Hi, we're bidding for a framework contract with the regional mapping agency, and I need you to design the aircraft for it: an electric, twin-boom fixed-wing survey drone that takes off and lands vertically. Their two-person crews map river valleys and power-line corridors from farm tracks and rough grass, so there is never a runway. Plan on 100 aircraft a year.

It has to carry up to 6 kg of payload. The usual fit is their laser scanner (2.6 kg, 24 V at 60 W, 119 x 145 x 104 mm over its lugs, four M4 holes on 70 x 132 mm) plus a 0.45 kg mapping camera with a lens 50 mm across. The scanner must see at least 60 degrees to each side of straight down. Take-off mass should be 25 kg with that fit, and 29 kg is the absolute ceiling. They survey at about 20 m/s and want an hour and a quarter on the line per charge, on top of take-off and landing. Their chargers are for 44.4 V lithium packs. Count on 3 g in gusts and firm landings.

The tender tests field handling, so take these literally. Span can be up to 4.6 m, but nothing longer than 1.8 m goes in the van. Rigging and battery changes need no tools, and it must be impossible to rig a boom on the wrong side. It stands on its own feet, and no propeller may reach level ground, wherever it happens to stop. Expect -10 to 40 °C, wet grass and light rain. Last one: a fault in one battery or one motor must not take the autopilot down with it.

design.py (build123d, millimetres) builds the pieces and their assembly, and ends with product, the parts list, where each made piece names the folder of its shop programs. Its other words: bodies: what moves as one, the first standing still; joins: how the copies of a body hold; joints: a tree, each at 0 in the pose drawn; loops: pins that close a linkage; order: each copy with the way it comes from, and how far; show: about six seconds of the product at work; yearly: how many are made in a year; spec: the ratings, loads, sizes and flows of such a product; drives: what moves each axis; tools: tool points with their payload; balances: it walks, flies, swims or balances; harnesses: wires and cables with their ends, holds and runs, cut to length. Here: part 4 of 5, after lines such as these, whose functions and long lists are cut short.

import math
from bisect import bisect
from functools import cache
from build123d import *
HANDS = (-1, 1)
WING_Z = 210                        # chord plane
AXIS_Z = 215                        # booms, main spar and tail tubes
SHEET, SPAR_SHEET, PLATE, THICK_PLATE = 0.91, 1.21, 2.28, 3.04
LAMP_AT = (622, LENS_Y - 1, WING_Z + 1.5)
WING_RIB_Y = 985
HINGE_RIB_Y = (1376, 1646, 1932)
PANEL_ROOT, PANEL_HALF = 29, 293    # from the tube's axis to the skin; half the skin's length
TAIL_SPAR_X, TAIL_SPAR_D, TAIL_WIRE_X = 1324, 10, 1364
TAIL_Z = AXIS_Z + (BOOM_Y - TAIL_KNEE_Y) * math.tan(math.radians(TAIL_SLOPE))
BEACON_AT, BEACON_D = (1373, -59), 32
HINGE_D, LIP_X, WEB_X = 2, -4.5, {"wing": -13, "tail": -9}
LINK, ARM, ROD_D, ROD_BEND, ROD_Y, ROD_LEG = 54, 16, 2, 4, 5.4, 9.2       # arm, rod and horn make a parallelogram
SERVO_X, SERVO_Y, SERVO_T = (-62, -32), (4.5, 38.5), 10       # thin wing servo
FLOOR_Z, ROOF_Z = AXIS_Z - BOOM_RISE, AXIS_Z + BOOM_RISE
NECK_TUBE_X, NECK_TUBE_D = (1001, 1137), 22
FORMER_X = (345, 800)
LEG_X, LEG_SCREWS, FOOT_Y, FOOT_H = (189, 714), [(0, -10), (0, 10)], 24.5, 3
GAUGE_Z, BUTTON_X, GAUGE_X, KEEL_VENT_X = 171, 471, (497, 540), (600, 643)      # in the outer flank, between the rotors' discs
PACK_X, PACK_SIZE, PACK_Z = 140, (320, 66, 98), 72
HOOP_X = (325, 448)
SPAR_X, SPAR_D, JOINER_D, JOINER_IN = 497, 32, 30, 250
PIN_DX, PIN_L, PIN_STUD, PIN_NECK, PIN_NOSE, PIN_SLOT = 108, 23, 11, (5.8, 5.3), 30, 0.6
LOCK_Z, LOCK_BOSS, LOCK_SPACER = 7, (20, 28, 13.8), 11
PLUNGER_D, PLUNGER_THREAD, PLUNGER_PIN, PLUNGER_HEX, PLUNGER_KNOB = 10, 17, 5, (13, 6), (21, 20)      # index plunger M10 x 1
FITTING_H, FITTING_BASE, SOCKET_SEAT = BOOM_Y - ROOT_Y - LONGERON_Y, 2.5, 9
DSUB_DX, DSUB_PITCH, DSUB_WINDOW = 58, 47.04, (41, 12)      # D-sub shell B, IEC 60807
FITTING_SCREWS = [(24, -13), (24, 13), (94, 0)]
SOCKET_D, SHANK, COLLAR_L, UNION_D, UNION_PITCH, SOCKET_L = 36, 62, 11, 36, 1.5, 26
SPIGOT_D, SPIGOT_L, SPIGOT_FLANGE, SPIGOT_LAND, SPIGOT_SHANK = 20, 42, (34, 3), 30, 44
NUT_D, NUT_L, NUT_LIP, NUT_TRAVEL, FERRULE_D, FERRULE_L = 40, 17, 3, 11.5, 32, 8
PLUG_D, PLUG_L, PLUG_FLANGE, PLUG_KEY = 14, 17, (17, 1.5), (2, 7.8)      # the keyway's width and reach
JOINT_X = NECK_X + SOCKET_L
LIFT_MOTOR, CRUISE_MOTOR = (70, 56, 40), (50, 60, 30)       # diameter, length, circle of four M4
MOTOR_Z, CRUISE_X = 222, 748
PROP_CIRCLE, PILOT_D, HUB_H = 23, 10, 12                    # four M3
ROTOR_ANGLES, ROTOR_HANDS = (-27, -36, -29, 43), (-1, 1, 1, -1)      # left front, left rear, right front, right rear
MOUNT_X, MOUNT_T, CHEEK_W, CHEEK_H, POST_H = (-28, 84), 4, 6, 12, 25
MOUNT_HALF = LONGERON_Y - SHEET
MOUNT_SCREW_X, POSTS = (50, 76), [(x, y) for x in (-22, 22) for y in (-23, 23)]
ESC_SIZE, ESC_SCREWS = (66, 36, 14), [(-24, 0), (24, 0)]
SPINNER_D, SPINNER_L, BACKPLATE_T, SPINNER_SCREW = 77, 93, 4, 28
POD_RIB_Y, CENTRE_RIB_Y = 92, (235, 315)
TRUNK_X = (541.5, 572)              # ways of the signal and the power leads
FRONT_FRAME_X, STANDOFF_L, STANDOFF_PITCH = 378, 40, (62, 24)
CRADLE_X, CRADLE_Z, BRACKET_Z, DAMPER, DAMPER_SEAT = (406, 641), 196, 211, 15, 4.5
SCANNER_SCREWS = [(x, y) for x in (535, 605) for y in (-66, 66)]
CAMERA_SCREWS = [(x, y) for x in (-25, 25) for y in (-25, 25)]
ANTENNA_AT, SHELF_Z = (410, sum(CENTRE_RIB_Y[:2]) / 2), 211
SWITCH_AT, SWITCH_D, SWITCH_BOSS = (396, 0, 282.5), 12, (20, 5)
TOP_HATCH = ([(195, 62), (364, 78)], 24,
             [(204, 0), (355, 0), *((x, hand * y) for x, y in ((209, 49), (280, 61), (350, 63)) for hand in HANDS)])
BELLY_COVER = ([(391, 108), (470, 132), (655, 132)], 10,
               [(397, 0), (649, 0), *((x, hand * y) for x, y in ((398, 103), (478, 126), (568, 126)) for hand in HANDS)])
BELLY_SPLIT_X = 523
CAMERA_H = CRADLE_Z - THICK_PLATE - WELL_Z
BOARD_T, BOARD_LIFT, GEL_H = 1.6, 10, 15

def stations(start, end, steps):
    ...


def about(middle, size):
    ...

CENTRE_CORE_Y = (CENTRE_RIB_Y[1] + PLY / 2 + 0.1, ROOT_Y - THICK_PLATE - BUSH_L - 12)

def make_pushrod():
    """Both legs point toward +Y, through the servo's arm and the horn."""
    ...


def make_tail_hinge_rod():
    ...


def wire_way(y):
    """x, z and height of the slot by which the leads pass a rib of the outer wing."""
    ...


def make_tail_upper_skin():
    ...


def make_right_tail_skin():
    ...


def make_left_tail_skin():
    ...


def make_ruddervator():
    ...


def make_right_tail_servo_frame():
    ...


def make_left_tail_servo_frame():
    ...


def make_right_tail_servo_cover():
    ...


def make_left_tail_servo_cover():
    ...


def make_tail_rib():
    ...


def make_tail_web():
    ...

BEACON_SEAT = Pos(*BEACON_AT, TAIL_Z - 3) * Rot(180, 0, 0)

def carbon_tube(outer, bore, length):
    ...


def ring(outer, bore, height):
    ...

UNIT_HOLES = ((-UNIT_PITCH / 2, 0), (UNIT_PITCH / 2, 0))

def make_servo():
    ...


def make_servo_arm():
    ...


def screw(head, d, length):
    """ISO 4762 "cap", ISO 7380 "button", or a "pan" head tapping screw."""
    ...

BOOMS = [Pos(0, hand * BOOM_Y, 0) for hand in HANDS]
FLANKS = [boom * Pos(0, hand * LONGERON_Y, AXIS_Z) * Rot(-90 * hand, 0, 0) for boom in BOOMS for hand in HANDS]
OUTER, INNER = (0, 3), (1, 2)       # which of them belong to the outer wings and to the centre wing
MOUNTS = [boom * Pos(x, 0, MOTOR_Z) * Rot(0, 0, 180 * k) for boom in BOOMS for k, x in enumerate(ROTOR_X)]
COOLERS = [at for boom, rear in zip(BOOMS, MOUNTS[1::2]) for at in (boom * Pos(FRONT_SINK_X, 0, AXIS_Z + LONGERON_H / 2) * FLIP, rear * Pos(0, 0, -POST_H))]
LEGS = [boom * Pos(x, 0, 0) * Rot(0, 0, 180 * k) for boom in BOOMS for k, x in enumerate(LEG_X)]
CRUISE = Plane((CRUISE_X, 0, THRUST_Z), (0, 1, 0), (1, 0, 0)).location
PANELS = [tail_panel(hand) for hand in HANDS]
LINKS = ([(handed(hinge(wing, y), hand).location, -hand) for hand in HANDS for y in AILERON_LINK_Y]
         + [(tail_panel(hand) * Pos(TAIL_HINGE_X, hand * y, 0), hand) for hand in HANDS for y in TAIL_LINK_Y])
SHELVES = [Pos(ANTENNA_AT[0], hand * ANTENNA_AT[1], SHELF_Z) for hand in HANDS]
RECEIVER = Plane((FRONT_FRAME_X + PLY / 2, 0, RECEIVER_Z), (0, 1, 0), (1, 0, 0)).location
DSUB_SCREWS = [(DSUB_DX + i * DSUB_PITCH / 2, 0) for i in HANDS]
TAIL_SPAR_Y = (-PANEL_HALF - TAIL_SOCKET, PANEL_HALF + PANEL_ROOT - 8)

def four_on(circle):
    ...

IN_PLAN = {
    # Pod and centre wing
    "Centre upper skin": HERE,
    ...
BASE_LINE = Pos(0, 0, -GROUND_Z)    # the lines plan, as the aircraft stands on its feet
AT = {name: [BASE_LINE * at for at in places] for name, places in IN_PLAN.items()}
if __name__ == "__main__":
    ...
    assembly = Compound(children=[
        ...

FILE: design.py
        *[at * carbon_tube(TAIL_SPAR_D, TAIL_SPAR_D - 2, TAIL_SPAR_Y[1] - TAIL_SPAR_Y[0]) for at in AT["Tail spar"]],  # Tail spar
        *[at * make_tail_rib() for at in AT["Tail rib"]],  # Tail rib
        *[at * make_tail_web() for at in AT["Tail web"]],  # Tail web
        *[at * make_tail_hinge_rod() for at in AT["Tail hinge rod"]],  # Tail hinge rod
        *[at * make_tail_upper_skin() for at in AT["Tail upper skin"]],  # Tail upper skin
        *[at * make_left_tail_skin() for at in AT["Left tail skin"]],  # Left tail skin
        *[at * make_left_tail_servo_frame() for at in AT["Left tail servo frame"]],  # Left tail servo frame
        *[at * make_left_tail_servo_cover() for at in AT["Left tail servo cover"]],  # Left tail servo cover
        *[at * make_right_tail_skin() for at in AT["Right tail skin"]],  # Right tail skin
        *[at * make_right_tail_servo_frame() for at in AT["Right tail servo frame"]],  # Right tail servo frame
        *[at * make_right_tail_servo_cover() for at in AT["Right tail servo cover"]],  # Right tail servo cover
        *[at * make_ruddervator() for at in AT["Ruddervator"]],  # Ruddervator
        *[at * make_servo() for at in AT["Servo"]],  # Servo
        *[at * make_servo_arm() for at in AT["Servo arm"]],  # Servo arm
        *[at * screw("pan", 2.2, 6.5) for at in AT["Servo screw"]],  # Servo screw
        *[at * make_pushrod() for at in AT["Pushrod"]],  # Pushrod
        *[at * ring(5, ROD_D, 2) for at in AT["Rod keeper"]],  # Rod keeper
        *[at * screw("pan", 2.2, 6.5) for at in AT["Servo cover screw"]],  # Servo cover screw
    ])


# ================================================================ Parts list

ASA, NYLON, PLYWOOD, FR4 = "ASA", "PA12", "plywood", "FR4"
FOAM = "foam"                       # rigid, closed-cell core foam
AL_6061, AL_5052, STAINLESS, SPRING_WIRE = "aluminium 6061-T6", "aluminium 5052-H32", "stainless steel 304", "stainless spring steel 301"
AL_7075, PIN_STEEL = "aluminium 7075-T6", "stainless steel 303"
WHITE, BLACK_ANODISED = "white paint", "black anodised aluminium"
AS_MADE = {FOAM: "#d8d2b8 plastic", NYLON: "dark grey plastic", PLYWOOD: "plywood", FR4: "green plastic", AL_6061: "aluminium", AL_5052: "aluminium", STAINLESS: "stainless steel"}
PITCH = {3: 0.5, 4: 0.7, 5: 0.8, PLUNGER_D: 1, SWITCH_D: 0.75, UNION_D: UNION_PITCH}
LIFT_UNIT = "brushless outrunner motor 6230, 170 KV, 44 V 2500 W, on two 6800 ball bearings"
CRUISE_UNIT = "brushless outrunner motor 4234, 200 KV, 44 V 1600 W, on two 6800 ball bearings, with Hall index"
CONTROLLER_UNIT = "brushless speed controller 12S 60 A, 80 A peak, opto input"
SERVO_UNIT = "thin wing servo 10 mm, steel gears 300:1, magnetic sensor, 8 V, 1.2 N m"
PLUNGER_UNIT = "index plunger M10x1, pin 5, travel 5, no rest position"


def made(folder, material, finish=None, **more):
    return {"folder": folder, "material": material, "finish": finish or AS_MADE[material], **more}


def standard(code, finish="stainless steel"):
    return {"bought": code, "finish": finish}


def bought(name, grams, material, finish, threads=()):
    return {"bought": name, "grams": grams, "material": material, "finish": finish, "threads": list(threads)}


def carbon(name, grams):
    return bought(name, grams, "carbon fibre", "black plastic")


def thread(d, start, end, male=False):
    return {"male": male, "d": d, "pitch": PITCH[d], "from": start, "to": end}


def tapped(d, points, z0, z1):
    return [thread(d, (x, y, z0), (x, y, z1)) for x, y in points]


ROOT_THREADS = [thread(3, *((SPAR_X + x, y, AXIS_Z) for y in about(0, THICK_PLATE))) for x, _ in DSUB_SCREWS]
FITTING_THREADS = tapped(3, FITTING_SCREWS + DSUB_SCREWS, SOCKET_SEAT, 0) + [thread(PLUNGER_D, *((PIN_DX, y, LOCK_Z) for y in about(0, LOCK_BOSS[1])))]
PIN_THREADS = [thread(5, (0, 0, -2), (0, 0, -PIN_STUD), male=True)]
MOUNT_THREADS = tapped(3, POSTS, -POST_H, 7 - POST_H) + [
    thread(3, *((x, hand * y, AXIS_Z - MOTOR_Z) for y in (MOUNT_HALF, MOUNT_HALF - CHEEK_W))) for x in MOUNT_SCREW_X for hand in HANDS]

# Screws in metal get medium threadlocker
PIECES = {
    "Centre upper skin": made("centre_upper_skin", ASA, WHITE),
    "Centre lower skin": made("centre_lower_skin", ASA, WHITE),
    "Top hatch": made("top_hatch", NYLON, WHITE),
    "Top hatch frame": made("top_hatch_frame", NYLON),
    "Hatch gasket": bought("self-adhesive EPDM foam sealing tape 3 x 1.5", 0.5, "foam", "black rubber"),
    "Nose cover": made("nose_cover", NYLON, WHITE),
    "Nose cover frame": made("nose_cover_frame", NYLON),
    "Belly cover": made("belly_cover", ASA, WHITE),
    "Camera well": made("camera_well", NYLON, WHITE),
    "Front belly frame": made("front_belly_frame", NYLON),
    "Rear belly frame": made("rear_belly_frame", NYLON),
    "Left vent hood": made("left_vent_hood", NYLON, "black plastic"),
    "Right vent hood": made("right_vent_hood", NYLON, "black plastic"),
    "Window frame": made("window_frame", NYLON, "black plastic"),
    "Scanner window": bought("flat optical glass pane 60 x 48 x 2, anti-reflection coated", 14, "glass", "#3a1c0c plastic"),
    "Side window": bought("flat optical glass pane 60 x 93 x 2, cut to shape, anti-reflection coated", 26, "glass", "#3a1c0c plastic"),
    "Aerial cover": made("aerial_cover", NYLON, "grey plastic"),
    "Pitot mast": made("pitot_mast", NYLON, WHITE),
    "Cover insert": standard("INSERT M3x4", "brass"),
    "Cover screw": standard("ISO7380 M3x6"),
    "Main spar": carbon("carbon fibre tube 32 x 30 x 1458, ground", 220),
    "Spar bush": made("spar_bush", NYLON),
    "Pod rib": made("pod_rib", PLYWOOD),
    "Centre rib A": made("centre_rib_a", PLYWOOD),
    "Centre rib B": made("centre_rib_b", PLYWOOD),
    "Left centre core": made("left_centre_core", FOAM),
    "Right centre core": made("right_centre_core", FOAM),
    "Centre web": made("centre_web", PLYWOOD),
    "Centre end rib": made("centre_end_rib", AL_6061, threads=ROOT_THREADS),
    "Antenna shelf": made("antenna_shelf", PLYWOOD),
    "Deck": made("deck", PLYWOOD),
    "Front frame": made("front_frame", PLYWOOD),
    "Rear frame": made("rear_frame", AL_6061),
    "Motor standoff": bought("hexagon standoff M4 x 40, female-female, aluminium", 5, "aluminium", "aluminium", tapped(4, [(0, 0)], 0, 12) + tapped(4, [(0, 0)], STANDOFF_L, STANDOFF_L - 12)),
    "Standoff screw": standard("ISO4762 M4x12"),
    "Firewall": made("firewall", AL_6061),
    "Cruise motor base": bought(CRUISE_UNIT, 50, "aluminium", BLACK_ANODISED, tapped(4, four_on(CRUISE_MOTOR[2]), 0, 6)),
    "Cruise motor stator": bought(CRUISE_UNIT, 205, "steel", "copper"),
    "Cruise motor bearing": bought(CRUISE_UNIT, 5, "steel", "steel"),
    "Cruise motor bell": bought(CRUISE_UNIT, 145, "steel", BLACK_ANODISED, tapped(3, four_on(PROP_CIRCLE), CRUISE_MOTOR[1], CRUISE_MOTOR[1] - 9)),
    "Cruise motor screw": standard("ISO7380 M4x8"),
    "Cruise controller": bought(f"{CONTROLLER_UNIT}, non-regenerative, with winding brake and propeller parking", 75, "aluminium", BLACK_ANODISED, tapped(3, ESC_SCREWS, 0, 7)),
    "Cruise controller screw": standard("ISO7380 M3x8"),
    "Spinner backplate": made("spinner_backplate", AL_6061, BLACK_ANODISED, threads=tapped(3, [(0, -SPINNER_SCREW), (0, SPINNER_SCREW)], BACKPLATE_T, 0)),
    # Faces forward: it pushes when it turns anticlockwise, seen from ahead
    "Pusher": carbon("carbon pusher propeller 16 x 10", 48),
    "Pusher screw": standard("ISO4762 M3x25"),
    "Spinner": made("spinner", NYLON, "black paint"),
    "Spinner screw": standard("ISO4762 M3x8"),
    "Motor mount": made("motor_mount", AL_6061, BLACK_ANODISED, threads=MOUNT_THREADS),
    "Mount screw": standard("ISO7380 M3x8"),
    "Lift motor base": bought(LIFT_UNIT, 55, "aluminium", BLACK_ANODISED, tapped(4, four_on(LIFT_MOTOR[2]), 0, 6)),
    "Lift motor stator": bought(LIFT_UNIT, 280, "steel", "copper"),
    "Lift motor bearing": bought(LIFT_UNIT, 5, "steel", "steel"),
    "Lift motor bell": bought(LIFT_UNIT, 180, "steel", BLACK_ANODISED, tapped(3, four_on(PROP_CIRCLE), LIFT_MOTOR[1], LIFT_MOTOR[1] - 9)),
    "Lift motor screw": standard("ISO7380 M4x10"),
    "Lift controller": bought(CONTROLLER_UNIT, 75, "aluminium", BLACK_ANODISED, tapped(3, ESC_SCREWS, 0, 7)),
    "Heat sink": made("heat_sink", AL_6061, BLACK_ANODISED),
    "Sink rail": made("sink_rail", NYLON),
    "Sink insert": standard("INSERT M3x4", "brass"),
    "Controller screw": standard("ISO7380 M3x8"),
    "Cooler screw": standard("ISO7380 M3x8"),
    "Clockwise propeller": carbon("carbon propeller 24 x 7.9, clockwise", 72),
    "Anticlockwise propeller": carbon("carbon propeller 24 x 7.9, anticlockwise", 72),
    "Clamp plate": made("clamp_plate", AL_6061, BLACK_ANODISED),
    "Propeller screw": standard("ISO4762 M3x20"),
    "Power board": made("power_board", FR4),
    "Flight board": made("flight_board", FR4),
    "Board standoff": bought("brass spacer pillar M3 x 10, tapped through", 1.8, "brass", "brass", tapped(3, [(0, 0)], 0, 5) + tapped(3, [(0, 0)], BOARD_LIFT, BOARD_LIFT - 5)),
    # The 40 g board rings at 36 Hz on them, under half the rotors' 79 Hz. Gel between two steel caps, drawn as one piece
    "Board damper": bought("silicone gel vibration mount 8 x 15 M3, 0.5 N/mm, two tapped holes", 1.8, "zinc steel", "black", tapped(3, [(0, 0)], 0, 4) + tapped(3, [(0, 0)], GEL_H, GEL_H - 4)),
    "Deck screw": standard("ISO7380 M3x6"),
    "Board screw": standard("ISO7380 M3x5"),
    "Radio": bought("data radio 840 MHz, 5 V 3 W", 45, "aluminium", "aluminium", tapped(3, UNIT_HOLES, 0, 7)),
    "Satellite receiver": bought("dual-antenna RTK satellite receiver 20 Hz, 5 V 1 W", 35, "aluminium", "aluminium", tapped(3, UNIT_HOLES, 0, 7)),
    "Satellite antenna": bought("multi-band GNSS antenna 60 x 20", 40, "ABS", "black plastic", tapped(3, UNIT_HOLES, 0, 7)),
    "Range finder": bought("laser range finder 40 m, 5 V 0.7 W", 22, "ABS", "#1d4a4a plastic", [thread(3, (9.5, y, 32), (3.5, y, 32)) for y, _ in UNIT_HOLES]),
    "Unit screw": standard("ISO7380 M3x8"),
    "Aerial": bought("self-adhesive strip aerial 840 MHz", 4, "ABS", "black plastic"),
    "Pitot probe": bought("pitot-static probe 6 x 115", 10, "aluminium", "aluminium"),
    "Airspeed sensor": bought("differential pressure sensor module MS4525, 5 V 0.02 W", 6, "ABS", "black plastic"),
    "Switch bracket": made("switch_bracket", NYLON),
    "Arming switch": bought("momentary push switch, 1 pole, gold contacts, 12 mm bush, sealed IP67", 7, "stainless steel", "stainless steel", [thread(SWITCH_D, (0, 0, 0), (0, 0, -12), male=True)]),
    "Switch nut": bought("panel nut M12 x 0.75", 1.2, "brass", "steel", tapped(SWITCH_D, [(0, 0)], 0, 2.5)),
    "Damper bracket": made("damper_bracket", NYLON),
    # Rubber between two steel plates, drawn as one piece
    "Payload damper": bought("rubber buffer mount 15 x 15 M4, two tapped holes", 7, "zinc steel", "black", tapped(4, [(0, 0)], 0, 4) + tapped(4, [(0, 0)], DAMPER, DAMPER - 4)),
    "Stirrup": made("stirrup", NYLON),
    "Damper screw": standard("ISO7380 M4x8"),
    "Cradle insert": standard("INSERT M4x6", "brass"),
    "Cradle screw": standard("ISO7380 M4x8"),
    "Payload cradle": made("payload_cradle", AL_6061, BLACK_ANODISED),
    "Scanner": bought("survey laser scanner with inertial unit, 24 V 60 W", 2600, "aluminium", "dark grey paint", tapped(4, SCANNER_SCREWS, CRADLE_Z - THICK_PLATE, CRADLE_Z - THICK_PLATE - 8)),
    "Camera": bought("mapping camera 42 MP, 12 V 6 W", 450, "aluminium", "black paint", tapped(4, CAMERA_SCREWS, CAMERA_H, CAMERA_H - 7)),
    "Payload screw": standard("ISO7380 M4x8"),
    "Boom upper shell": made("boom_upper_shell", ASA, WHITE),
    "Boom lower shell": made("boom_lower_shell", ASA, WHITE),
    "Front seam strip": made("front_seam_strip", ASA, "white plastic"),
    "Rear seam strip": made("rear_seam_strip", ASA, "white plastic"),
    "Longeron": made("longeron", AL_5052),
    "Stringer": made("stringer", AL_6061),
    "Neck block": made("neck_block", NYLON),
    "Neck tube": carbon("carbon fibre tube 22 x 20 x 136, ground", 14),
    "Boom frame": made("boom_frame", NYLON),
    "Boom former": made("boom_former", PLYWOOD),
    "Inner boom fitting": made("inner_boom_fitting", AL_7075, "aluminium", threads=FITTING_THREADS),
    "Outer boom fitting": made("outer_boom_fitting", AL_7075, "aluminium", threads=FITTING_THREADS),
    "Spar sleeve": carbon("carbon fibre tube 34 x 32 x 87, ground", 14),
    "Fitting screw": standard("ISO7380 M3x8"),
    "Root socket": bought("D-sub 13W3 socket connector, 40 A power contacts, solder cups", 14, "steel", "steel"),
    "Root plug": bought("D-sub 13W3 pin connector, 40 A power contacts, solder cups", 13, "steel", "steel"),
    "Socket screw": standard("ISO7380 M3x6"),
    "Plug screw": standard("ISO7380 M3x4"),
    "Inner locating pin": made("inner_locating_pin", PIN_STEEL, "stainless steel", threads=PIN_THREADS),
    "Outer locating pin": made("outer_locating_pin", PIN_STEEL, "stainless steel", threads=PIN_THREADS),
    "Pin nut": standard("ISO7040 M5"),
    # Each plunger is seated on its spacer for good; its pin springs 3 or 4 deep into the locating pin's neck, and only a pull on the knob frees it
    "Plunger spacer": bought("aluminium spacer 13 x 10.2 x 11", 1.5, "aluminium", "aluminium"),
    "Plunger body": bought(PLUNGER_UNIT, 12, "stainless steel", "stainless steel", [thread(PLUNGER_D, (0, 0, -1), (0, 0, -PLUNGER_THREAD), male=True)]),
    "Plunger pin": bought(PLUNGER_UNIT, 10, "stainless steel", "black plastic"),
    "Left keel skin": made("left_keel_skin", ASA, WHITE),
    "Left bow": made("left_bow", NYLON, WHITE),
    "Left stern": made("left_stern", NYLON, WHITE),
    "Right keel skin": made("right_keel_skin", ASA, WHITE),
    "Right bow": made("right_bow", NYLON, WHITE),
    "Right stern": made("right_stern", NYLON, WHITE),
    "Keel frame": made("keel_frame", NYLON),
    "Bow latch": made("bow_latch", NYLON, WHITE),
    "Keel hoop": made("keel_hoop", PLYWOOD),
    "Keel insert": standard("INSERT M4x6", "brass"),
    "Keel screw": standard("ISO4762 M4x55"),
    "Pack tray": made("pack_tray", AL_5052),
    "Pack": bought("lithium battery pack 12S 44.4 V 18 Ah with protection board, fuse and thermistor", 3680, "PC", "dark grey plastic"),
    "Pack pad": bought("self-adhesive EPDM foam pad 30 x 18 x 6", 0.5, "foam", "black rubber"),
    "Pack felt": bought("self-adhesive felt strip 24 x 14 x 1.5", 0.1, "felt", "black rubber"),
    "Flank insert": standard("INSERT M3x4", "brass"),
    "Flank screw": standard("ISO7380 M3x6", WHITE),
    "Charge gauge": bought("charge gauge module with latching power button, 44 V 0.2 W", 20, "ABS", "dark grey plastic"),
    "Board carrier": made("board_carrier", NYLON),
    "Boom board": made("boom_board", FR4),
    "Boom board screw": standard("TAPPING 2.9x9.5"),
    "Leg": made("leg", NYLON, WHITE),
    "Leg insert": standard("INSERT M4x8", "brass"),
    "Leg screw": standard("ISO7380 M4x20"),
    "Foot": standard("FOOT 12x3", "grey rubber"),
    "Left upper skin": made("left_upper_skin", ASA, WHITE),
    "Left lower skin": made("left_lower_skin", ASA, WHITE),
    "Left nose core": made("left_nose_core", FOAM),
    "Left root core": made("left_root_core", FOAM),
    "Left middle core": made("left_middle_core", FOAM),
    "Left inner core": made("left_inner_core", FOAM),
    "Left outer core": made("left_outer_core", FOAM),
    "Left tip": made("left_tip", NYLON, WHITE),
    "Left lens": made("left_lens", "PETG", "clear"),
    "Left lamp": standard("LED 5", "red plastic"),
    "Left inner aileron": made("left_inner_aileron", NYLON, WHITE),
    "Left inner servo frame": made("left_inner_servo_frame", NYLON),
    "Left inner servo cover": made("left_inner_servo_cover", NYLON, WHITE),
    "Left outer aileron": made("left_outer_aileron", NYLON, WHITE),
    "Left outer servo frame": made("left_outer_servo_frame", NYLON),
    "Left outer servo cover": made("left_outer_servo_cover", NYLON, WHITE),
    "Right upper skin": made("right_upper_skin", ASA, WHITE),
    "Right lower skin": made("right_lower_skin", ASA, WHITE),
    "Right nose core": made("right_nose_core", FOAM),
    "Right root core": made("right_root_core", FOAM),
    "Right middle core": made("right_middle_core", FOAM),
    "Right inner core": made("right_inner_core", FOAM),
    "Right outer core": made("right_outer_core", FOAM),
    "Right tip": made("right_tip", NYLON, WHITE),
    "Right lens": made("right_lens", "PETG", "clear"),
    "Right lamp": standard("LED 5", "green plastic"),
    "Right inner aileron": made("right_inner_aileron", NYLON, WHITE),
    "Right inner servo frame": made("right_inner_servo_frame", NYLON),
    "Right inner servo cover": made("right_inner_servo_cover", NYLON, WHITE),
    "Right outer aileron": made("right_outer_aileron", NYLON, WHITE),
    "Right outer servo frame": made("right_outer_servo_frame", NYLON),
    "Right outer servo cover": made("right_outer_servo_cover", NYLON, WHITE),
    "Wing spar": made("wing_spar", AL_5052),
    "Wing root rib": made("wing_root_rib", AL_6061, threads=ROOT_THREADS),
    "Joiner": carbon("carbon fibre tube 30 x 27 x 500, ground", 105),
    "Inner joiner block": made("inner_joiner_block", NYLON),
    "Outer joiner block": made("outer_joiner_block", NYLON),
    "Wing rib A": made("wing_rib_a", PLYWOOD),
    "Hinge rib A": made("hinge_rib_a", PLYWOOD, WHITE),
    "Hinge rib B": made("hinge_rib_b", PLYWOOD, WHITE),
    "Hinge rib C": made("hinge_rib_c", PLYWOOD, WHITE),
    "Wing web": made("wing_web", PLYWOOD),
    "Aileron hinge rod": made("aileron_hinge_rod", STAINLESS),
    "Tail socket": made("tail_socket", AL_6061, "grey anodised aluminium", threads=[thread(UNION_D, (0, 0, SOCKET_L), (0, 0, COLLAR_L + 3), male=True)]),
    "Tail spigot": made("tail_spigot", AL_6061),
    "Tail dowel": standard("ISO2338 3x6"),
    # The tail is pushed home with both slid back; then each is tightened by itself
    "Union nut": made("union_nut", AL_6061, threads=tapped(UNION_D, [(0, 0)], NUT_LIP - NUT_L, -3)),
    "Friction ring": standard("ORING 27x1.5", "black rubber"),
    "Boom connector": bought("keyed circular blind-mate connector, 8 floating sockets, 14 mm, flanged", 4, "PBT", "black plastic"),
    "Tail connector": bought("keyed circular blind-mate connector, 8 shrouded pins, 14 mm, flanged", 4, "PBT", "black plastic"),
    "Tail ferrule": made("tail_ferrule", AL_6061, WHITE),
    "Tail tube": made("tail_tube", AL_6061, WHITE),
    "Tail cone": made("tail_cone", NYLON, WHITE),
    "Tail saddle": made("tail_saddle", NYLON, WHITE),
    "Tail centre": made("tail_centre", NYLON, WHITE),
    "Beacon": bought("LED strobe beacon 32 mm, 8 V 1 W", 9, "PC", "#4a4632 plastic"),
    "Tail spar": carbon("carbon fibre tube 10 x 8 x 633", 28),
    "Tail rib": made("tail_rib", PLYWOOD, WHITE),
    "Tail web": made("tail_web", PLYWOOD),
    "Tail hinge rod": made("tail_hinge_rod", STAINLESS),
    "Tail upper skin": made("tail_upper_skin", ASA, WHITE),
    "Left tail skin": made("left_tail_skin", ASA, WHITE),
    "Left tail servo frame": made("left_tail_servo_frame", NYLON),
    "Left tail servo cover": made("left_tail_servo_cover", NYLON, WHITE),
    "Right tail skin": made("right_tail_skin", ASA, WHITE),
    "Right tail servo frame": made("right_tail_servo_frame", NYLON),
    "Right tail servo cover": made("right_tail_servo_cover", NYLON, WHITE),
    "Ruddervator": made("ruddervator", NYLON, WHITE),
    "Servo": bought(SERVO_UNIT, 28, "aluminium", "#8a1c1c paint"),
    "Servo arm": bought(SERVO_UNIT, 2, "aluminium", "aluminium"),
    "Servo screw": standard("TAPPING 2.2x6.5"),
    "Pushrod": made("pushrod", SPRING_WIRE, "stainless steel"),
    "Rod keeper": bought("push-on retaining clip for 2 mm rod", 0.05, "PA6", "white plastic"),
    "Servo cover screw": standard("TAPPING 2.2x6.5"),
}

# ================================================================ What moves

SIDES = ("Left", "Right")


def share(name, k=0, of=1):
    """The copies of a piece that fall to the k-th of several like sub-assemblies."""
    count = len(AT[name]) // of
    return [f"{name}-{k * count + i + 1}" for i in range(count)]


def way(frame, x=0, y=0, z=1):
    """A direction of a frame, in the aircraft's."""
    return [round(v, 6) for v in (frame * Pos(x, y, z)).position - frame.position]


def point(frame, x=0.0, y=0.0, z=0.0):
    return [round(v, 4) for v in (frame * Pos(x, y, z)).position]


def standing(at):
    """A point of the lines plan, with its height over the ground."""
    return point(BASE_LINE, *at)


ROTORS = [f"{side.lower()} {end} rotor" for side in SIDES for end in ("front", "rear")]
PROPELLERS = [f"{'Anticlockwise' if hand > 0 else 'Clockwise'} propeller-{k // 2 + 1}" for k, hand in enumerate(ROTOR_HANDS)]
AILERONS = [f"{side.lower()} {place} aileron" for side in SIDES for place in ("inner", "outer")]
RUDDERVATORS = [f"{side.lower()} {place} ruddervator" for side in SIDES for place in ("upper", "lower")]
SURFACES = [f"{name.capitalize()}-1" for name in AILERONS] + share("Ruddervator")
SERVO_FRAMES, SERVO_COVERS = ([f"{side} {place} servo {what}-1" for side in SIDES for place in ("inner", "outer")]
                              + [copy for side in SIDES for copy in share(f"{side} tail servo {what}")] for what in ("frame", "cover"))

BODIES, JOINTS, LOOPS, DRIVES = {"airframe": []}, [], [], []


def hinged(name, copies, at, axis, on="airframe", **more):
    BODIES[name] = copies
    JOINTS.append({"name": name, "type": "hinge", "on": on, "moves": name, "at": standing(at), "axis": axis, **more})


for k, name in enumerate(ROTORS):
    bell = f"Lift motor bell-{k + 1}"
    hinged(name, [bell, PROPELLERS[k], f"Clamp plate-{k + 1}", *share("Propeller screw", k, 4)], point(MOUNTS[k]), [0, 0, 1])
    DRIVES.append({"joint": name, "by": [f"Lift motor stator-{k + 1}", bell], "rated": 2.2, "peak": 3, "speed": 6300 * 6})
# The pusher clears the ground at any blade angle. Its controller parks it level, out of the grass, but a landing doesn't wait for that.
hinged("pusher", ["Cruise motor bell-1", "Spinner backplate-1", "Pusher-1", "Clamp plate-5", "Spinner-1", *share("Pusher screw"), *share("Spinner screw")],
       point(CRUISE), [1, 0, 0])
DRIVES.append({"joint": "pusher", "by": ["Cruise motor stator-1", "Cruise motor bell-1"], "rated": 0.9, "peak": 2, "speed": 8000 * 6})
for k, name in enumerate(AILERONS + RUDDERVATORS):
    link, throw = LINKS[k][0], 20 if name in AILERONS else 25
    axis = way(link, 0, 1, 0)
    hinged(name, [SURFACES[k]], point(link), axis, range=[-throw, throw])
    hinged(f"{name} servo", [f"Servo arm-{k + 1}"], point(link, -LINK), axis, range=[-throw, throw])
    hinged(f"{name} rod", [f"Pushrod-{k + 1}", *share("Rod keeper", k, 8)], point(link, -LINK, 0, -ARM), axis, f"{name} servo", range=[-throw, throw])
    LOOPS.append({"between": [f"{name} rod", name], "at": standing(point(link, 0, 0, -ARM)), "axis": axis})
    DRIVES.append({"joint": f"{name} servo", "by": [f"Servo-{k + 1}", f"Servo arm-{k + 1}"], "rated": 0.4, "peak": 1.2, "speed": 400})

# ================================================================ Bonds and order of assembly

UP, DOWN, AHEAD, BEHIND, LEFT, RIGHT = [0, 0, 1], [0, 0, -1], [-1, 0, 0], [1, 0, 0], [0, -1, 0], [0, 1, 0]
JOINS = []
# Wings and tail are bonded in cradles taken from their skins' tools, which set each rib's station and incidence. Two finished booms on a
# main spar hold the tail's spigots, so that their spacing is the sockets'; the slender panels spring by the last millimetre.


def put(copies, side=None, travel=60, bond=()):
    """A step of the order; each of the copies is bonded to those named."""
    copies = [copies] if isinstance(copies, str) else copies
    JOINS.extend([copy, other, "glue"] for copy in copies for other in bond)
    return {"put": copies, "from": side, "travel": travel} if side else {"put": copies}


def bonded(copy, others):
    JOINS.extend([copy, other, "glue"] for other in others)


def fit(name, k=0, of=1, travel=14):
    """Steps that put screws, inserts and the like in along their own axes."""
    steps = {}
    for copy in share(name, k, of):
        steps.setdefault(tuple(way(AT[name][int(copy.rpartition("-")[2]) - 1])), []).append(copy)
    return [put(copies, list(side), travel) for side, copies in steps.items()]


def heat_set(name, hosts, k=0, of=1):
    """Steps that press inserts in hot, each into its host."""
    JOINS.extend([copy, host, "press"] for copy, host in zip(share(name, k, of), hosts, strict=True))      # the knurl is melted in
    return fit(name, k, of)


def group(name, steps, side=None, travel=60):
    return [{"group": name, "steps": steps}, put(f"@{name}", side, travel)]


def motor_unit(kind, k=0, of=1):
    return [copy for part in ("base", "stator", "bearing", "bell") for copy in share(f"{kind} motor {part}", k, of)]


def joint_piece(name, k):
    """The kind of fitting or pin at the k-th wing joint."""
    return f"{'Inner' if k in INNER else 'Outer'} {name}"


def root_steps(rib, k):
    return [put(rib), *fit(joint_piece("locating pin", k), k // 2, 2), *fit("Pin nut", k, 4), *fit("Root plug", k, 4), *fit("Plug screw", k, 4)]


def servo_steps(k):
    link, toward = LINKS[k]
    JOINS.extend([keeper, f"Pushrod-{k + 1}", "clamp"] for keeper in share("Rod keeper", k, 8))
    return [put([f"Servo-{k + 1}", f"Servo arm-{k + 1}"], way(link, 0, 0, -1), 30), *fit("Servo screw", k, 8),
            put(f"Pushrod-{k + 1}", way(link, 0, -toward, 0), 8), *fit("Rod keeper", k, 8, 3)]


def servo_cover_steps(k):
    return [put(SERVO_COVERS[k], way(LINKS[k][0], 0, 0, -1), 30), *fit("Servo cover screw", k, 8)]

def centre_steps():
    spar, ribs = ["Main spar-1"], share("Pod rib")
    deck = [put("Deck-1"), put("Radio-1", DOWN), *fit("Unit screw", 2, 5), put(share("Board standoff") + share("Board damper"), UP),
            *fit("Deck screw"), put(["Power board-1", "Flight board-1"], UP), *fit("Board screw")]
    front = [put("Front frame-1"), put("Satellite receiver-1", BEHIND), *fit("Unit screw", 3, 5), put("Range finder-1", AHEAD), *fit("Unit screw", 4, 5)]
    rear = [put("Rear frame-1"), put(share("Motor standoff"), BEHIND), *fit("Standoff screw", 0, 2), put("Cruise controller-1", AHEAD),
            *fit("Cruise controller screw"), *group("cruise motor", [put("Firewall-1"), put(motor_unit("Cruise"), BEHIND), *fit("Cruise motor screw")], BEHIND),
            *fit("Standoff screw", 1, 2)]
    steps = [put(spar), put(ribs[0], LEFT, 700, spar), *group("deck", deck, RIGHT), *group("front frame", front, RIGHT, 220),
             *group("rear frame", rear, RIGHT), put(ribs[1], RIGHT, 700, spar), put("Airspeed sensor-1", RIGHT, 30, ribs[1:])]
    bonded("Front frame-1", ["Deck-1"])
    for k, hand in enumerate(HANDS):
        out, n = [0, hand, 0], k + 1
        wing_ribs, end_rib, (fixed, sliding) = [f"Centre rib {letter}-{n}" for letter in "AB"], f"Centre end rib-{n}", share("Spar bush", k, 2)
        bonded(ribs[k], ["Deck-1", "Front frame-1", "Rear frame-1"])
        bonded(f"Antenna shelf-{n}", wing_ribs[:2])
        bonded(end_rib, [f"Centre web-{n}"])
        steps += [put(share("Damper bracket", k, 2), [0, -hand, 0], 20, [ribs[k]]), put(fixed, out, 660, [*spar, ribs[k]]), put(wing_ribs[0], out, 550),
                  *group(f"antenna {n}", [put(f"Antenna shelf-{n}"), put(f"Satellite antenna-{n}", UP), *fit("Unit screw", k, 5)], out),
                  put(wing_ribs[1], out, 450), put(f"Centre web-{n}", UP, 60, wing_ribs),
                  *group(f"centre root {n}", [*root_steps(end_rib, INNER[k]), put(sliding, [0, -hand, 0], 20, [end_rib])], out, 120)]
    on_top = len(TOP_HATCH[2])
    ledges = on_top * ["Top hatch"] + 4 * ["Nose cover"] + ["Front belly" if x < BELLY_SPLIT_X else "Rear belly" for x, y in BELLY_COVER[2]]
    inserts, screws = heat_set("Cover insert", [f"{name} frame-1" for name in ledges]), fit("Cover screw")
    liners = ["Nose cover frame-1", "Front belly frame-1", "Left vent hood-1", "Right vent hood-1", "Aerial cover-1"]
    belly = [put("Centre lower skin-1"), *(put(copies, UP, 120, ["Centre lower skin-1"]) for copies in (liners, "Rear belly frame-1")), *inserts[on_top:],
             put("Aerial-1", UP, 80, ["Aerial cover-1"]), put("Pitot mast-1", DOWN, 60, ["Centre lower skin-1"]), put("Pitot probe-1", DOWN, 60, ["Pitot mast-1"])]
    payload = [put("Payload cradle-1"), put(["Scanner-1", "Camera-1"], DOWN), *fit("Payload screw")]
    back = [put("Centre upper skin-1"), put(["Top hatch frame-1", "Switch bracket-1"], DOWN, 120, ["Centre upper skin-1"]), *inserts[:on_top],
            put("Hatch gasket-1", UP, 20, ["Top hatch frame-1"]), put("Arming switch-1", UP, 30), *fit("Switch nut", travel=20)]
    window = [put("Belly cover-1"), put(["Window frame-1", "Camera well-1"], UP, 60, ["Belly cover-1"]), put("Scanner window-1", UP, 60, ["Window frame-1"]),
              put(share("Side window"), UP, 60, ["Window frame-1", "Scanner window-1"])]      # the panes are bedded in silicone
    cores = [f"{side} centre core-1" for side in SIDES]
    frame = [*cores, *(copy for name in ("rib A", "rib B", "end rib", "web") for copy in share(f"Centre {name}"))]
    bonded("Centre lower skin-1", frame)
    bonded("Centre upper skin-1", [*frame, *ribs, "Centre lower skin-1"])
    hangers = [put(share("Payload damper"), UP), *fit("Damper screw", 0, 2), *(put(share("Stirrup", k, 2), [0, -hand, 0], 30) for k, hand in enumerate(HANDS)),
               *fit("Damper screw", 1, 2), *heat_set("Cradle insert", share("Stirrup"))]
    return [*steps, *hangers, *group("belly", belly, DOWN, 150), *group("payload", payload, DOWN, 160),
            *fit("Cradle screw"), put(cores, UP), *group("back", back, UP, 150), put("Top hatch-1", UP), put("Nose cover-1", DOWN),
            *group("belly cover", window, DOWN), *screws]


def boom_steps(k):
    def flank(i):
        rail, seat = f"Longeron-{i + 1}", f"Sink rail-{i + 1}"
        bonded(rail, [seat, *share("Motor mount", k, 2)])      # the bond takes the rotors' thrust off the mounts' screws
        return [put(rail), put([fittings[i % 2], f"Stringer-{i + 1}"], way(FLANKS[i]), 20, [rail]),
                *group(f"sink rail {i + 1}", [put(seat), *heat_set("Sink insert", 2 * [seat], i, 4)], way(FLANKS[i], 0, 0, -1), 20),
                *fit("Fitting screw", i, 4), *fit("Root socket", i, 4), *fit("Socket screw", i, 4)]

    def drive(i):
        return [put(f"Motor mount-{i + 1}"), put(motor_unit("Lift", i, 4), UP), *fit("Lift motor screw", i, 4)]

    def controller(i):
        cooler = [put(f"Heat sink-{i + 1}"), put(f"Lift controller-{i + 1}", way(COOLERS[i])), *fit("Controller screw", i, 4)]
        return [*group(f"controller {i + 1}", cooler, way(COOLERS[i], 0, 0, -1)), *fit("Cooler screw", i, 4)]

    n, side = k + 1, SIDES[k]
    fittings = [f"{joint_piece('boom fitting', i)}-{n}" for i in (2 * k, 2 * k + 1)]
    strips = share("Front seam strip", k, 2) + share("Rear seam strip", k, 2)
    rails, frames, hoops, tray = share("Longeron", k, 2), share("Keel frame", k, 2), share("Keel hoop", k, 2), [f"Pack tray-{n}"]
    cross, lower, upper = share("Boom frame", k, 2) + share("Boom former", k, 2), f"Boom lower shell-{n}", f"Boom upper shell-{n}"
    keel = [put(tray), put(hoops, AHEAD, 320, tray), put(frames[0], AHEAD, 60, tray), put(frames[1], BEHIND, 60, tray),
            *heat_set("Keel insert", sorted(2 * frames), k, 2), *heat_set("Leg insert", sorted(2 * frames), k, 2),
            *(put(latch, [0, hand, 0], 10, frames[:1]) for latch, hand in zip(share("Bow latch", k, 2), HANDS)),
            *heat_set("Flank insert", sorted(2 * frames), k, 2), put(f"Board carrier-{n}", UP, 140, tray),
            put(f"Pack pad-{n}", AHEAD, 20, [f"Board carrier-{n}"]), put(share("Pack felt", k, 2), AHEAD, 40, frames[:1]),
            put(f"Boom board-{n}", UP, 140), *fit("Boom board screw", k, 2)]
    neck = [put(f"Tail socket-{n}"), *fit("Tail dowel", 2 * k, 4), put(f"Boom connector-{n}", AHEAD, 60, [f"Tail socket-{n}"]),
            put(f"Neck tube-{n}", AHEAD, 40, [f"Tail socket-{n}"]), put(f"Neck block-{n}", AHEAD, 40, [f"Neck tube-{n}"])]
    JOINS.append([f"Tail dowel-{2 * k + 1}", f"Tail socket-{n}", "press"])
    JOINS.extend([f"{side} bow-1", latch, "snap"] for latch in share("Bow latch", k, 2))
    bonded(f"Tail socket-{n}", [lower, upper])
    bonded(f"Neck block-{n}", share("Stringer", k, 2))
    return [*group(f"first flank {n}", flank(2 * k)), put(cross, RIGHT, 60, rails),
            put(f"Spar sleeve-{n}", RIGHT, 30, fittings),      # one bore for the spar, and the pilot for the second flank
            *group(f"front drive {n}", drive(2 * k), RIGHT, 90), *group(f"rear drive {n}", drive(2 * k + 1) + controller(2 * k + 1), RIGHT, 90),
            *group(f"second flank {n}", flank(2 * k + 1), RIGHT), *fit("Mount screw", k, 2), *controller(2 * k),
            put(lower, DOWN, 60, rails), put(strips, UP, 40, [lower]),
            *group(f"neck {n}", neck, UP), put(f"Charge gauge-{n}", DOWN, 40, [lower]), *group(f"keel {n}", keel, DOWN, 140), *fit("Keel screw", k, 2, 70),
            put(upper, UP, 90, [*rails, *strips, lower]), put(f"{side} stern-1", DOWN, 150, frames[1:]), put(f"{side} keel skin-1", DOWN, 150),
            *fit("Flank screw", k, 2), put(share("Leg", k, 2), DOWN), *fit("Leg screw", k, 2, 20),
            *(put(share("Foot", i, 4), DOWN, 10, [f"Leg-{i + 1}"]) for i in (2 * k, 2 * k + 1))]


def wing_steps(k):
    n, side, out, inward = k + 1, SIDES[k], [0, HANDS[k], 0], [0, -HANDS[k], 0]
    spar, root, lower, upper = f"Wing spar-{n}", f"Wing root rib-{n}", f"{side} lower skin-1", f"{side} upper skin-1"
    blocks, hinge_ribs = [f"Inner joiner block-{n}", f"Outer joiner block-{n}"], [f"Hinge rib {letter}-{n}" for letter in "ABC"]
    ribs, pair = [f"Wing rib A-{n}", *hinge_ribs], slice(2 * k, 2 * k + 2)
    cores = [f"{side} {name} core-1" for name in ("nose", "root", "middle", "inner", "outer")]
    bonded(root, [f"Joiner-{n}", blocks[0]])
    bonded(ribs[0], blocks[1:])
    bonded(lower, [spar, root, *ribs, f"Wing web-{n}", f"{side} tip-1"])
    cap = [put(f"{side} tip-1"), put(f"{side} lamp-1", out, 20, [f"{side} tip-1"]), put(f"{side} lens-1", out, 50, [f"{side} tip-1"])]
    return [put(spar), put(blocks, BEHIND, 60, [spar]), put(f"Joiner-{n}", inward, 270, blocks), put(ribs, BEHIND, 80, [spar]),
            *group(f"wing root {n}", root_steps(root, OUTER[k]), inward, 280), put(f"Wing web-{n}", UP, 40, hinge_ribs), put(SURFACES[pair], BEHIND, 90),
            put(f"Aileron hinge rod-{n}", way(LINKS[2 * k][0], 0, HANDS[k], 0), 660, hinge_ribs),
            *group(f"lower skin {n}", [put(lower), put(SERVO_FRAMES[pair], UP, 30, [lower])], DOWN), *group(f"tip {n}", cap, UP, 30),
            *servo_steps(2 * k), *servo_steps(2 * k + 1), *servo_cover_steps(2 * k), *servo_cover_steps(2 * k + 1),
            put(cores, UP, 60, [lower]), put(upper, UP, 60, [spar, root, *ribs, *cores, f"Wing web-{n}", lower, f"{side} tip-1"])]


def tail_steps():
    middle = "Tail centre-1"
    steps, closing = [put(middle), put("Beacon-1", DOWN, 20, [middle])], []
    for k, hand in enumerate(HANDS):
        n, out, above, below = k + 1, way(PANELS[k], 0, hand, 0), way(PANELS[k]), way(PANELS[k], 0, 0, -1)
        spar, rib, web, saddle, tube, spigot = (f"Tail {name}-{n}" for name in ("spar", "rib", "web", "saddle", "tube", "spigot"))
        lower, first = f"{SIDES[k]} tail skin-1", 4 + 2 * k
        JOINS.append([f"Tail dowel-{2 * n}", spigot, "press"])
        bonded(tube, [spar, saddle, spigot])
        bonded(lower, [middle, rib, web, saddle])
        boom = [put(spigot), put(f"Tail connector-{n}", AHEAD, 30, [spigot]), put(f"Friction ring-{n}", BEHIND), put(f"Union nut-{n}", BEHIND),
                put(tube, BEHIND), *fit("Tail dowel", 2 * k + 1, 4), put(f"Tail ferrule-{n}", BEHIND, 260, [tube]), put(f"Tail cone-{n}", BEHIND, 30, [tube])]
        steps += [put(spar, out, 30, [middle]), put(rib, out, 330, [spar]), put(web, above, 30, [rib]), put(SURFACES[first:first + 2], BEHIND),
                  put(f"Tail hinge rod-{n}", out, 630, [middle, rib]), put(saddle, out, 50, [spar]), *group(f"tail tube {n}", boom, out, 30),
                  *group(f"tail skin {n}", [put(lower), put(SERVO_FRAMES[first:first + 2], above, 30, [lower])], below, 40),
                  *servo_steps(first), *servo_steps(first + 1), *servo_cover_steps(first), *servo_cover_steps(first + 1)]
        closing.append(put(f"Tail upper skin-{n}", above, 40, [middle, rib, web, saddle, lower]))
    return steps + closing


ORDER = centre_steps()
for k, hand in enumerate(HANDS):
    ORDER += [*group(f"boom {k + 1}", boom_steps(k), [0, hand, 0], 140), *group(f"wing {k + 1}", wing_steps(k), [0, hand, 0], 280)]
ORDER += [*fit("Plunger spacer"), *(put(list(unit), UP, 30) for unit in zip(share("Plunger body"), share("Plunger pin"))),
          *group("tail", tail_steps(), BEHIND), put(share("Pack"), AHEAD, 500), put(["Left bow-1", "Right bow-1"], AHEAD, 200),
          put("Spinner backplate-1", BEHIND), put("Pusher-1", BEHIND), put(PROPELLERS, UP), *fit("Clamp plate"),
          *fit("Propeller screw", travel=25), *fit("Pusher screw", travel=30), put("Spinner-1", BEHIND), *fit("Spinner screw", travel=60)]

# ================================================================ Wiring
# 44.4 V: one 12S pack a boom, by an AS150 to its boom board; 8 A in cruise, 49 A in hover, 54 A at 29 kg, 113 A for seconds.
#   The power button in each keel's flank (J10) works that board's main switch, which starts softly and cuts all that the pack feeds.
#   With both buttons off no drive has power; the packs are plugged and pulled so. The contact closes for off: a broken wire cuts nothing in flight.
#   Boom board J2, J3: front and rear lift controllers, 27 A each in hover at 29 kg, 56 A for seconds. J4: trunk to the power board, fused at 50 A.
#   Power board J1, J2: each trunk passes an ideal diode, so that neither pack can charge the other.
#   Power board J3: cruise controller, on a 50 A fuse of its own; 20 A in the climb, 42 A for seconds. Each controller drives its motor's three
#   phases without sensors. The lift controllers brake into their packs. The diodes pass nothing back, so the cruise controller freewheels
#   as its throttle falls, and brakes by shorting the windings; it then holds the pusher level by the motor's Hall index, and reports PARKED.
# 8 V, 10 A: two fused converters on each boom board, for two wing servos and a lamp (J8) and two tail servos and the beacon (J9).
#   A servo takes 0.7 A, 2.1 A when stalled, and has its own 3 A fuse; the lights have another.
# 24 V, 2.8 A: power board J4, for the scanner, which gives the camera 12 V. The receiver gives it time and pulse, and stamps each exposure.
# 5 V, 1.2 A: two converters on the power board (J5), for the flight board and by it receiver, radio, range finder and airspeed sensor.
#   Each has its own feed from one pack (boom board J11, 2 A, to J6 or J7), apart from the trunks and their fuses.
# The flight board's J1 and J2 carry throttles, servo pulses, light and the pack's readings. A long press of the arming button (J10) is
#   latched and opens the lift throttles' gate; the pusher's gate opens only for its run-up and in the air.

HARNESSES = []
COLOURS = ("black", "brown", "red", "orange", "yellow", "green", "blue", "violet", "grey", "white")
TRUNK = ("FRONT", "REAR", "AIL1", "AIL2", "RUD1", "RUD2", "LIGHT", "AMPS", "VOLTS")
SUPPLY_PINS = ("+5V", "+5V", None, None, "GND", "GND")      # the only six-way plugs, so no sensor's lead fits; as a Pixhawk power port, less its sense pins
FEED_DX, SIGNAL_DX, POWER_DX = DSUB_DX - 15.8, DSUB_DX - 3.5, DSUB_DX + 12.3      # the contacts of a 13W3
FREE_LENGTHS = {
    "Flight board supply": [55], "Receiver lead": [135], "Radio lead": [145], "Range finder lead": [155, 85], "Airspeed lead": [100],
    "Arming lead": [165, 60], "Pitot hose": [80], "Static hose": [58], "Aerial lead": [140, 180, 80], "Scanner supply": [46, 160],
    "Scanner data": [270], "Scanner timing": [165], "Camera lead": [50], "antenna lead": [49, 160],
    "trunk": [72, 340, 85, 320], "trunk signals": [70, 375, 85, 320, 85, 320],
    "pack lead": [130, 270, 160], "boom trunk": [130], "boom feed": [150], "boom signals": [145], "boom wing lead": [140],
    "Left gauge lead": [70], "Right gauge lead": [95],
    "wing loom": [246, 395, 130, 165, 130, 175, 105, 90, 100], "tail loom": [258, 110, 170, 112, 77, 145, 265],
    "front controller lead": [46, 70, 210, 24, 37, 50], "front motor lead": [160, 100], "rear controller lead": [44, 70, 110, 90, 112, 36, 50],
    "rear motor lead": [108], "boom tail lead": [215, 95, 214, 139], "Cruise controller lead": [68, 145, 320, 51, 55],
    "Cruise motor lead": [98, 86], "Parking lead": [110],
}


def harness(name, after, ends, runs, wires=(), holds=None, cables=(), cover=None):
    """The free lengths go between the ends and holds of the runs, in turn; the cover goes on the main run."""
    lengths, laid = iter(FREE_LENGTHS.get(name) or FREE_LENGTHS.get(name.partition(" ")[2], ())), []
    for run in runs:
        via = [item for stop in run[:-1] for item in ((stop, next(lengths, 0)) if isinstance(stop, str) else (standing(stop),))] + run[-1:]
        laid.append({"via": via, "cover": cover} if cover and run is max(runs, key=len) else via)
    ends, holds = ({key: stop | {"at": standing(stop["at"])} if "at" in stop else stop for key, stop in stops.items()} for stops in (ends, holds or {}))
    HARNESSES.append({"name": name, "after": after, "ends": ends, "holds": holds, "runs": laid, "wires": list(wires), "cables": list(cables)})


def socket(board, ref):
    return {"board": board, "ref": ref, "keyed": "labelled, and cut to reach its own socket"}


def end(on, by, at, out, row=None, **more):
    return {"on": on, "by": by, "at": at, "out": out, **({"row": row} if row else {}), **more}


def dab(on, at, along):
    """Of silicone, where a bundle passes a rib or frame."""
    return {"by": "glue", "on": on, "at": at, "along": along}


def tape(on, at, along):
    return {"by": "tape", "on": on, "at": at, "along": along}


def pair(net, size, amps, a="a", b="b", minus="GND"):
    return [[minus, f"{a}.1", f"{b}.1", f"{size} black", amps], [net, f"{a}.2", f"{b}.2", f"{size} red", amps]]


def signals(nets, a="a", b="b", size="AWG28 PTFE", amps=0.02):
    """Pin to like pin; a pin without a net stays empty."""
    return [[net, f"{a}.{k + 1}", f"{b}.{k + 1}", f"{size} {'black' if net == 'GND' else 'red' if net[0] == '+' else COLOURS[-k or 1]}",
             amps if net == "GND" or net[0] == "+" else 0.02] for k, net in enumerate(nets) if net]


def phases(amps):
    return [[net, f"a.{k + 1}", f"b.{k + 1}", f"AWG12 silicone {COLOURS[2 * k]}", amps] for k, net in enumerate("UVW")]


def servo_wires(nets):
    return [[net, f"a.{3 * k + pin}", f"servo{k + 1}.{pin}", f"AWG24 PTFE {colour}", amps] for k, pulse in enumerate(nets)
            for pin, net, colour, amps in ((1, "GND", "brown", 0.7), (2, f"+8V_{pulse}", "red", 0.7), (3, pulse, "orange", 0.01))]


def light_wires(net, amps):
    return [[net, "a.7", "light.1", "AWG24 PTFE white", amps], ["RETURN", "a.8", "light.2", "AWG24 PTFE blue", amps]]


def cups(name, k, dx, pitch):
    """Solder cups at the back of a root socket or plug."""
    frame = IN_PLAN[name][k]
    return end(f"{name}-{k + 1}", "solder", point(frame, dx - DSUB_DX, 0, -9), way(frame, 0, 0, -1), BEHIND, pitch=pitch, fitted_in_place=True)


def servo_lead(k):
    link, toward = LINKS[k]
    return end(f"Servo-{k + 1}", "JST PH 3", point(link, sum(SERVO_X) / 2, toward * SERVO_Y[1], 1), way(link, 0, toward, 0), way(link, 1, 0, 0))


def controller_plug(copy, frame, by, y, z=ESC_SIZE[2] / 2):
    return end(copy, by, point(frame, ESC_SIZE[0] / 2, y, z), way(frame, 1, 0, 0), way(frame, 0, 1, 0))


def wire_boom(k):
    def at(x, y, z):
        return point(BOOMS[k], x, y, z)

    hand, side, board, after = HANDS[k], SIDES[k], f"Boom board-{k + 1}", f"@keel {k + 1}"
    pack = end(f"Pack-{k + 1}", "AS150", at(PACK_X, 0, 132), AHEAD, RIGHT, after=f"Pack-{k + 1}")
    harness(f"{side} pack lead", after, {"a": {"board": board, "ref": "J1"}, "b": pack},
            [["a", at(489, 0, 145), at(478, 0, 172), "hoop", at(HOOP_X[0], 0, 178), "frame", at(115, 0, 178), at(86, 0, 156), "b"]],
            pair("VPACK", "AWG8 silicone", 54, minus="PACK_MINUS"),
            {"hoop": dab(f"Keel hoop-{2 * k + 2}", at(HOOP_X[1], 0, 178.5), AHEAD), "frame": dab(f"Keel frame-{2 * k + 1}", at(LEG_X[0], 0, 178.5), AHEAD)})
    climbs = ([at(517, 10, 150), at(497, 12, 181), at(465, 11, 197), at(410, 0, 214)], [at(641, -3, 150), at(660, -5, 188), at(690, -4, 203)])
    formers = (at(FORMER_X[0], -9, 226), at(FORMER_X[1], -9, 204))
    ways = (["former"], ["frame", "former", at(835, 12, 220)])      # the slack lets the rear controller drop clear with its heat sink
    loops = ([at(298, 9, 228), at(305, 10, 216), at(296, 10, 202), at(255, 8, 201), "frame", at(135, 7, 221)],
             [point(MOUNTS[2 * k + 1], *place) for place in ((62, -11, -19), (76, -7, -5), (58, 5, 6))])
    for j, place in enumerate(("front", "rear")):
        i, along = 2 * k + j, (AHEAD, BEHIND)[j]
        controller, frame = f"Lift controller-{i + 1}", {"frame": dab(f"Boom frame-{i + 1}", point(LEGS[i], 0, 5.4, 204), along)}
        harness(f"{side} {place} controller lead", after,
                {"a": socket(board, f"J{2 + j}"), "b": controller_plug(controller, COOLERS[i], "XT60", 10, 4.5),
                 "c": socket(board, f"J{5 + j}"), "d": controller_plug(controller, COOLERS[i], "JST GH 2", 8, 11.2)},
                [["a", "fork"], ["c", "fork"], ["fork", *climbs[j][1:], *ways[j], "split"], ["split", "b"], ["split", "d"]],
                pair("VBAT", "AWG12 silicone", 27) + signals(("GND", place.upper()), "c", "d", "AWG26 PTFE"),
                {"fork": {"at": climbs[j][0], "along": UP}, "former": dab(f"Boom former-{i + 1}", formers[j], along),
                 "split": {"at": point(COOLERS[i], 82, 8, 10 - 3 * j), "along": along}, **(frame if j else {})}, cover="braid")
        motor = end(f"Lift motor base-{i + 1}", "lead", point(MOUNTS[i], 25, 7, 3), way(MOUNTS[i], 1, 0, 0), way(MOUNTS[i], 0, 1, 0), pitch=4.8)
        harness(f"{side} {place} motor lead", after, {"a": controller_plug(controller, COOLERS[i], "MR60", -8.5), "b": motor},
                [["a", *loops[j], "b"]], phases(30), {} if j else frame)
    harness(f"{side} boom trunk", after, {"a": socket(board, "J4"), "b": cups("Root socket", INNER[k], POWER_DX, 6.9)},
            [["a", at(572, 0, 185), at(568, -hand * 6, 208), "b"]], pair("VTRUNK", "AWG12 silicone", 22))
    harness(f"{side} boom feed", after, {"a": socket(board, "J11"), "b": cups("Root socket", INNER[k], FEED_DX, 6.9)},
            [["a", at(538, 15, 150), at(534, -hand * 2, 190), at(537, -hand * 11, 210), "b"]], [["VFEED", "a.2", "b.1", "AWG24 PTFE red", 0.2]])
    harness(f"{side} boom signals", after, {"a": socket(board, "J7"), "b": cups("Root socket", INNER[k], SIGNAL_DX, 1.4)},
            [["a", at(546, -hand * 9, 185), at(551, -hand * 11, 208), "b"]], signals(("GND", *TRUNK)))
    harness(f"{side} boom wing lead", after, {"a": socket(board, "J8"), "b": cups("Root socket", OUTER[k], SIGNAL_DX, 1.4)},
            [["a", at(554, hand * 9, 185), at(552, hand * 11, 208), "b"]],
            signals(("GND", "+8V_AIL1", "AIL1", "GND", "+8V_AIL2", "AIL2", "LAMP", "RETURN"), size="AWG22 PTFE", amps=0.7))
    harness(f"{side} boom tail lead", after,
            {"a": socket(board, "J9"), "b": end(f"Boom connector-{k + 1}", "solder", at(JOINT_X - SPIGOT_L - PLUG_L, 0, AXIS_Z), AHEAD, RIGHT,
                                                pitch=1.3, after=f"Boom connector-{k + 1}")},
            [["a", at(618, 8, 180), at(640, 6, 214), "frame", "former", at(885, -14, 217), at(935, -6, AXIS_Z), at(980, -6, AXIS_Z), "tube", "b"]],
            signals(("GND", "+8V_RUD1", "RUD1", "GND", "+8V_RUD2", "RUD2", "+8V_LIGHT", "RETURN"), size="AWG24 PTFE", amps=0.7),
            {"frame": dab(f"Boom frame-{2 * k + 2}", at(LEG_X[1], 8, 222), BEHIND), "former": dab(f"Boom former-{2 * k + 2}", at(FORMER_X[1], -15.5, 220), BEHIND),
             "tube": dab(f"Neck tube-{k + 1}", at(NECK_TUBE_X[0] + 3, -7.5, AXIS_Z), BEHIND) | {"after": f"Neck tube-{k + 1}"}}, cover="braid")
    gauge = end(f"Charge gauge-{k + 1}", "lead", at(535, hand * 32, 2 * GAUGE_Z - FLOOR_Z), DOWN, BEHIND, pitch=1.5)
    harness(f"{side} gauge lead", after, {"a": socket(board, "J10"), "b": gauge}, [["a", at(548, hand * 12 - 8, 118), "b"]],
            signals(("GND", "VGAUGE", "PACK_MINUS", "OFF"), size="AWG24 PTFE"))


def wire_wing(k):
    def in_rib(y):
        return [round(wire_way(y)[0], 1), hand * y, round(wire_way(y)[1] - wire_way(y)[2] / 2 + (2.3 if y < HINGE_RIB_Y[1] else 1.8), 1)]

    hand, n = HANDS[k], k + 1
    out = way(LINKS[2 * k][0], 0, hand, 0)
    lamp = end(f"{SIDES[k]} lamp-1", "solder", [LAMP_AT[0], hand * (LAMP_AT[1] - 4), LAMP_AT[2]], [0, -hand, 0], BEHIND, pitch=2.54)
    holds = {f"web{j + 1}": tape(f"Wing web-{n}", point(LINKS[2 * k + j][0], WEB_X["wing"] - 3, -hand * 14, 1.5), out) for j in (0, 1)}
    ribs = ("Wing rib A", "Hinge rib A", "Hinge rib B", "Hinge rib C")
    holds |= {f"rib{j + 1}": dab(f"{ribs[j]}-{n}", in_rib(y), out) for j, y in enumerate((WING_RIB_Y, *HINGE_RIB_Y))}
    harness(f"{SIDES[k]} wing loom", f"Servo-{2 * n}",
            {"a": cups("Root plug", OUTER[k], SIGNAL_DX, 1.4), "servo1": servo_lead(2 * k), "servo2": servo_lead(2 * k + 1), "light": lamp},
            [["a", "rib1", "rib2", "web1", "rib3", "web2", "rib4", "light"], ["rib2", "servo1"], ["rib3", "servo2"]],
            servo_wires(TRUNK[2:4]) + light_wires("LAMP", 0.02), holds, cover="twisted")


def wire_tail(k):
    def at(y):
        return point(PANELS[k], TAIL_WIRE_X, hand * y)

    def on_web(link):
        return tape(f"Tail web-{n}", point(LINKS[link][0], WEB_X["tail"] - 3, hand * 14, 1), inward)

    hand, n, upper = HANDS[k], k + 1, 4 + 2 * k
    inward = way(PANELS[k], 0, -hand, 0)
    ends = {"a": end(f"Tail connector-{n}", "solder", point(BOOMS[k], JOINT_X - SPIGOT_L + PLUG_L, 0, AXIS_Z), BEHIND, RIGHT, pitch=1.3, after=f"Tail connector-{n}"),
            "servo1": servo_lead(upper + 1), "servo2": servo_lead(upper)}
    holds = {"fork": {"at": at(PANEL_HALF - 35), "along": inward}, "web1": on_web(upper + 1), "rib": dab(f"Tail rib-{n}", point(PANELS[k], TAIL_WIRE_X, 0, -2.3), inward)}
    runs = [["a", point(PANELS[k], TAIL_SPAR_X, hand * (PANEL_HALF + PANEL_ROOT + 3)), at(PANEL_HALF + 16), "fork", "web1", "rib", "servo2"], ["fork", "servo1"]]
    wires = servo_wires(TRUNK[4:6])
    if hand < 0:
        ends["light"], holds["web2"] = end("Beacon-1", "solder", point(BEACON_SEAT), UP, BEHIND, pitch=1.5), on_web(upper)
        runs.append(["rib", "web2", at(-PANEL_HALF), [BEACON_AT[0], BEACON_AT[1] - 25, round(TAIL_Z + 3)], "light"])
        wires += light_wires("+8V_LIGHT", 0.13)
    harness(f"{SIDES[k]} tail loom", f"Servo-{upper + 2}", ends, runs, wires, holds, cover="twisted")


def wire_centre_wing(k):
    def at(x, y, z):
        return [x, hand * y, z]

    def groove(x):
        return [at(x, y, WING_Z + 2) for y in stations(*CENTRE_CORE_Y, 4)[1:-1]]

    hand, side, n = HANDS[k], SIDES[k], k + 1
    out, after = [0, hand, 0], "@centre root 2"
    signal, power = TRUNK_X
    harness(f"{side} trunk", after, {"a": socket("Power board-1", f"J{n}"), "b": cups("Root plug", INNER[k], POWER_DX, 6.9)},
            [["a", at(326, 62, 232), "bay", at(375, 116, 242), at(SPAR_X, 120, 239), at(555, 165, 222), "rib", "far", *groove(power), "b"]],
            pair(f"{side[0]}_TRUNK", "AWG12 silicone", 22),
            {"bay": dab(f"Pod rib-{n}", at(335, POD_RIB_Y, 242.5), out), "rib": dab(f"Centre rib A-{n}", at(power, CENTRE_RIB_Y[0], 210.5), out),
             "far": dab(f"Centre rib B-{n}", at(power, CENTRE_RIB_Y[1], 210.5), out)})
    harness(f"{side} trunk signals", after,
            {"a": socket("Flight board-1", f"J{n}"), "b": cups("Root plug", INNER[k], SIGNAL_DX, 1.4),
             "c": socket("Power board-1", f"J{5 + n}"), "d": cups("Root plug", INNER[k], FEED_DX, 6.9)},
            [["a", at(256, 58, 212), "bay", at(300, 128, 224), at(400, 145, 240), at(SPAR_X, 155, 235), at(533, 190, 222), "rib", "far", *groove(signal + 3), "b"],
             ["c", at(296, 62, 208), at(270, 72, 220), "bay"], ["far", *groove(signal - 3), "d"]],
            signals(("GND", *(f"{side[0]}_{net}" for net in TRUNK))) + [[f"{side[0]}_FEED", "c.2", "d.1", "AWG24 PTFE red", 0.2]],
            {"bay": dab(f"Pod rib-{n}", at(260, POD_RIB_Y, 223), out), "rib": dab(f"Centre rib A-{n}", at(signal, CENTRE_RIB_Y[0], 209), out),
             "far": dab(f"Centre rib B-{n}", at(signal, CENTRE_RIB_Y[1], 209), out)}, cover="braid")
    harness(f"{side} antenna lead", after,
            {"a": end("Satellite receiver-1", "SMA", point(RECEIVER, hand * 31, -7, 8), out, keyed="labelled"),
             "b": end(f"Satellite antenna-{n}", "lead", point(SHELVES[k], 0, -hand * 30, 10), [0, -hand, 0])},
            [["a", "rib", at(ANTENNA_AT[0] - 5, 170, 217), "b"]], holds={"rib": dab(f"Pod rib-{n}", at(393.2, POD_RIB_Y, 221), out)},
            cables=[{"kind": "coax RG178", "d": 1.8, "from": "a", "to": "b"}])
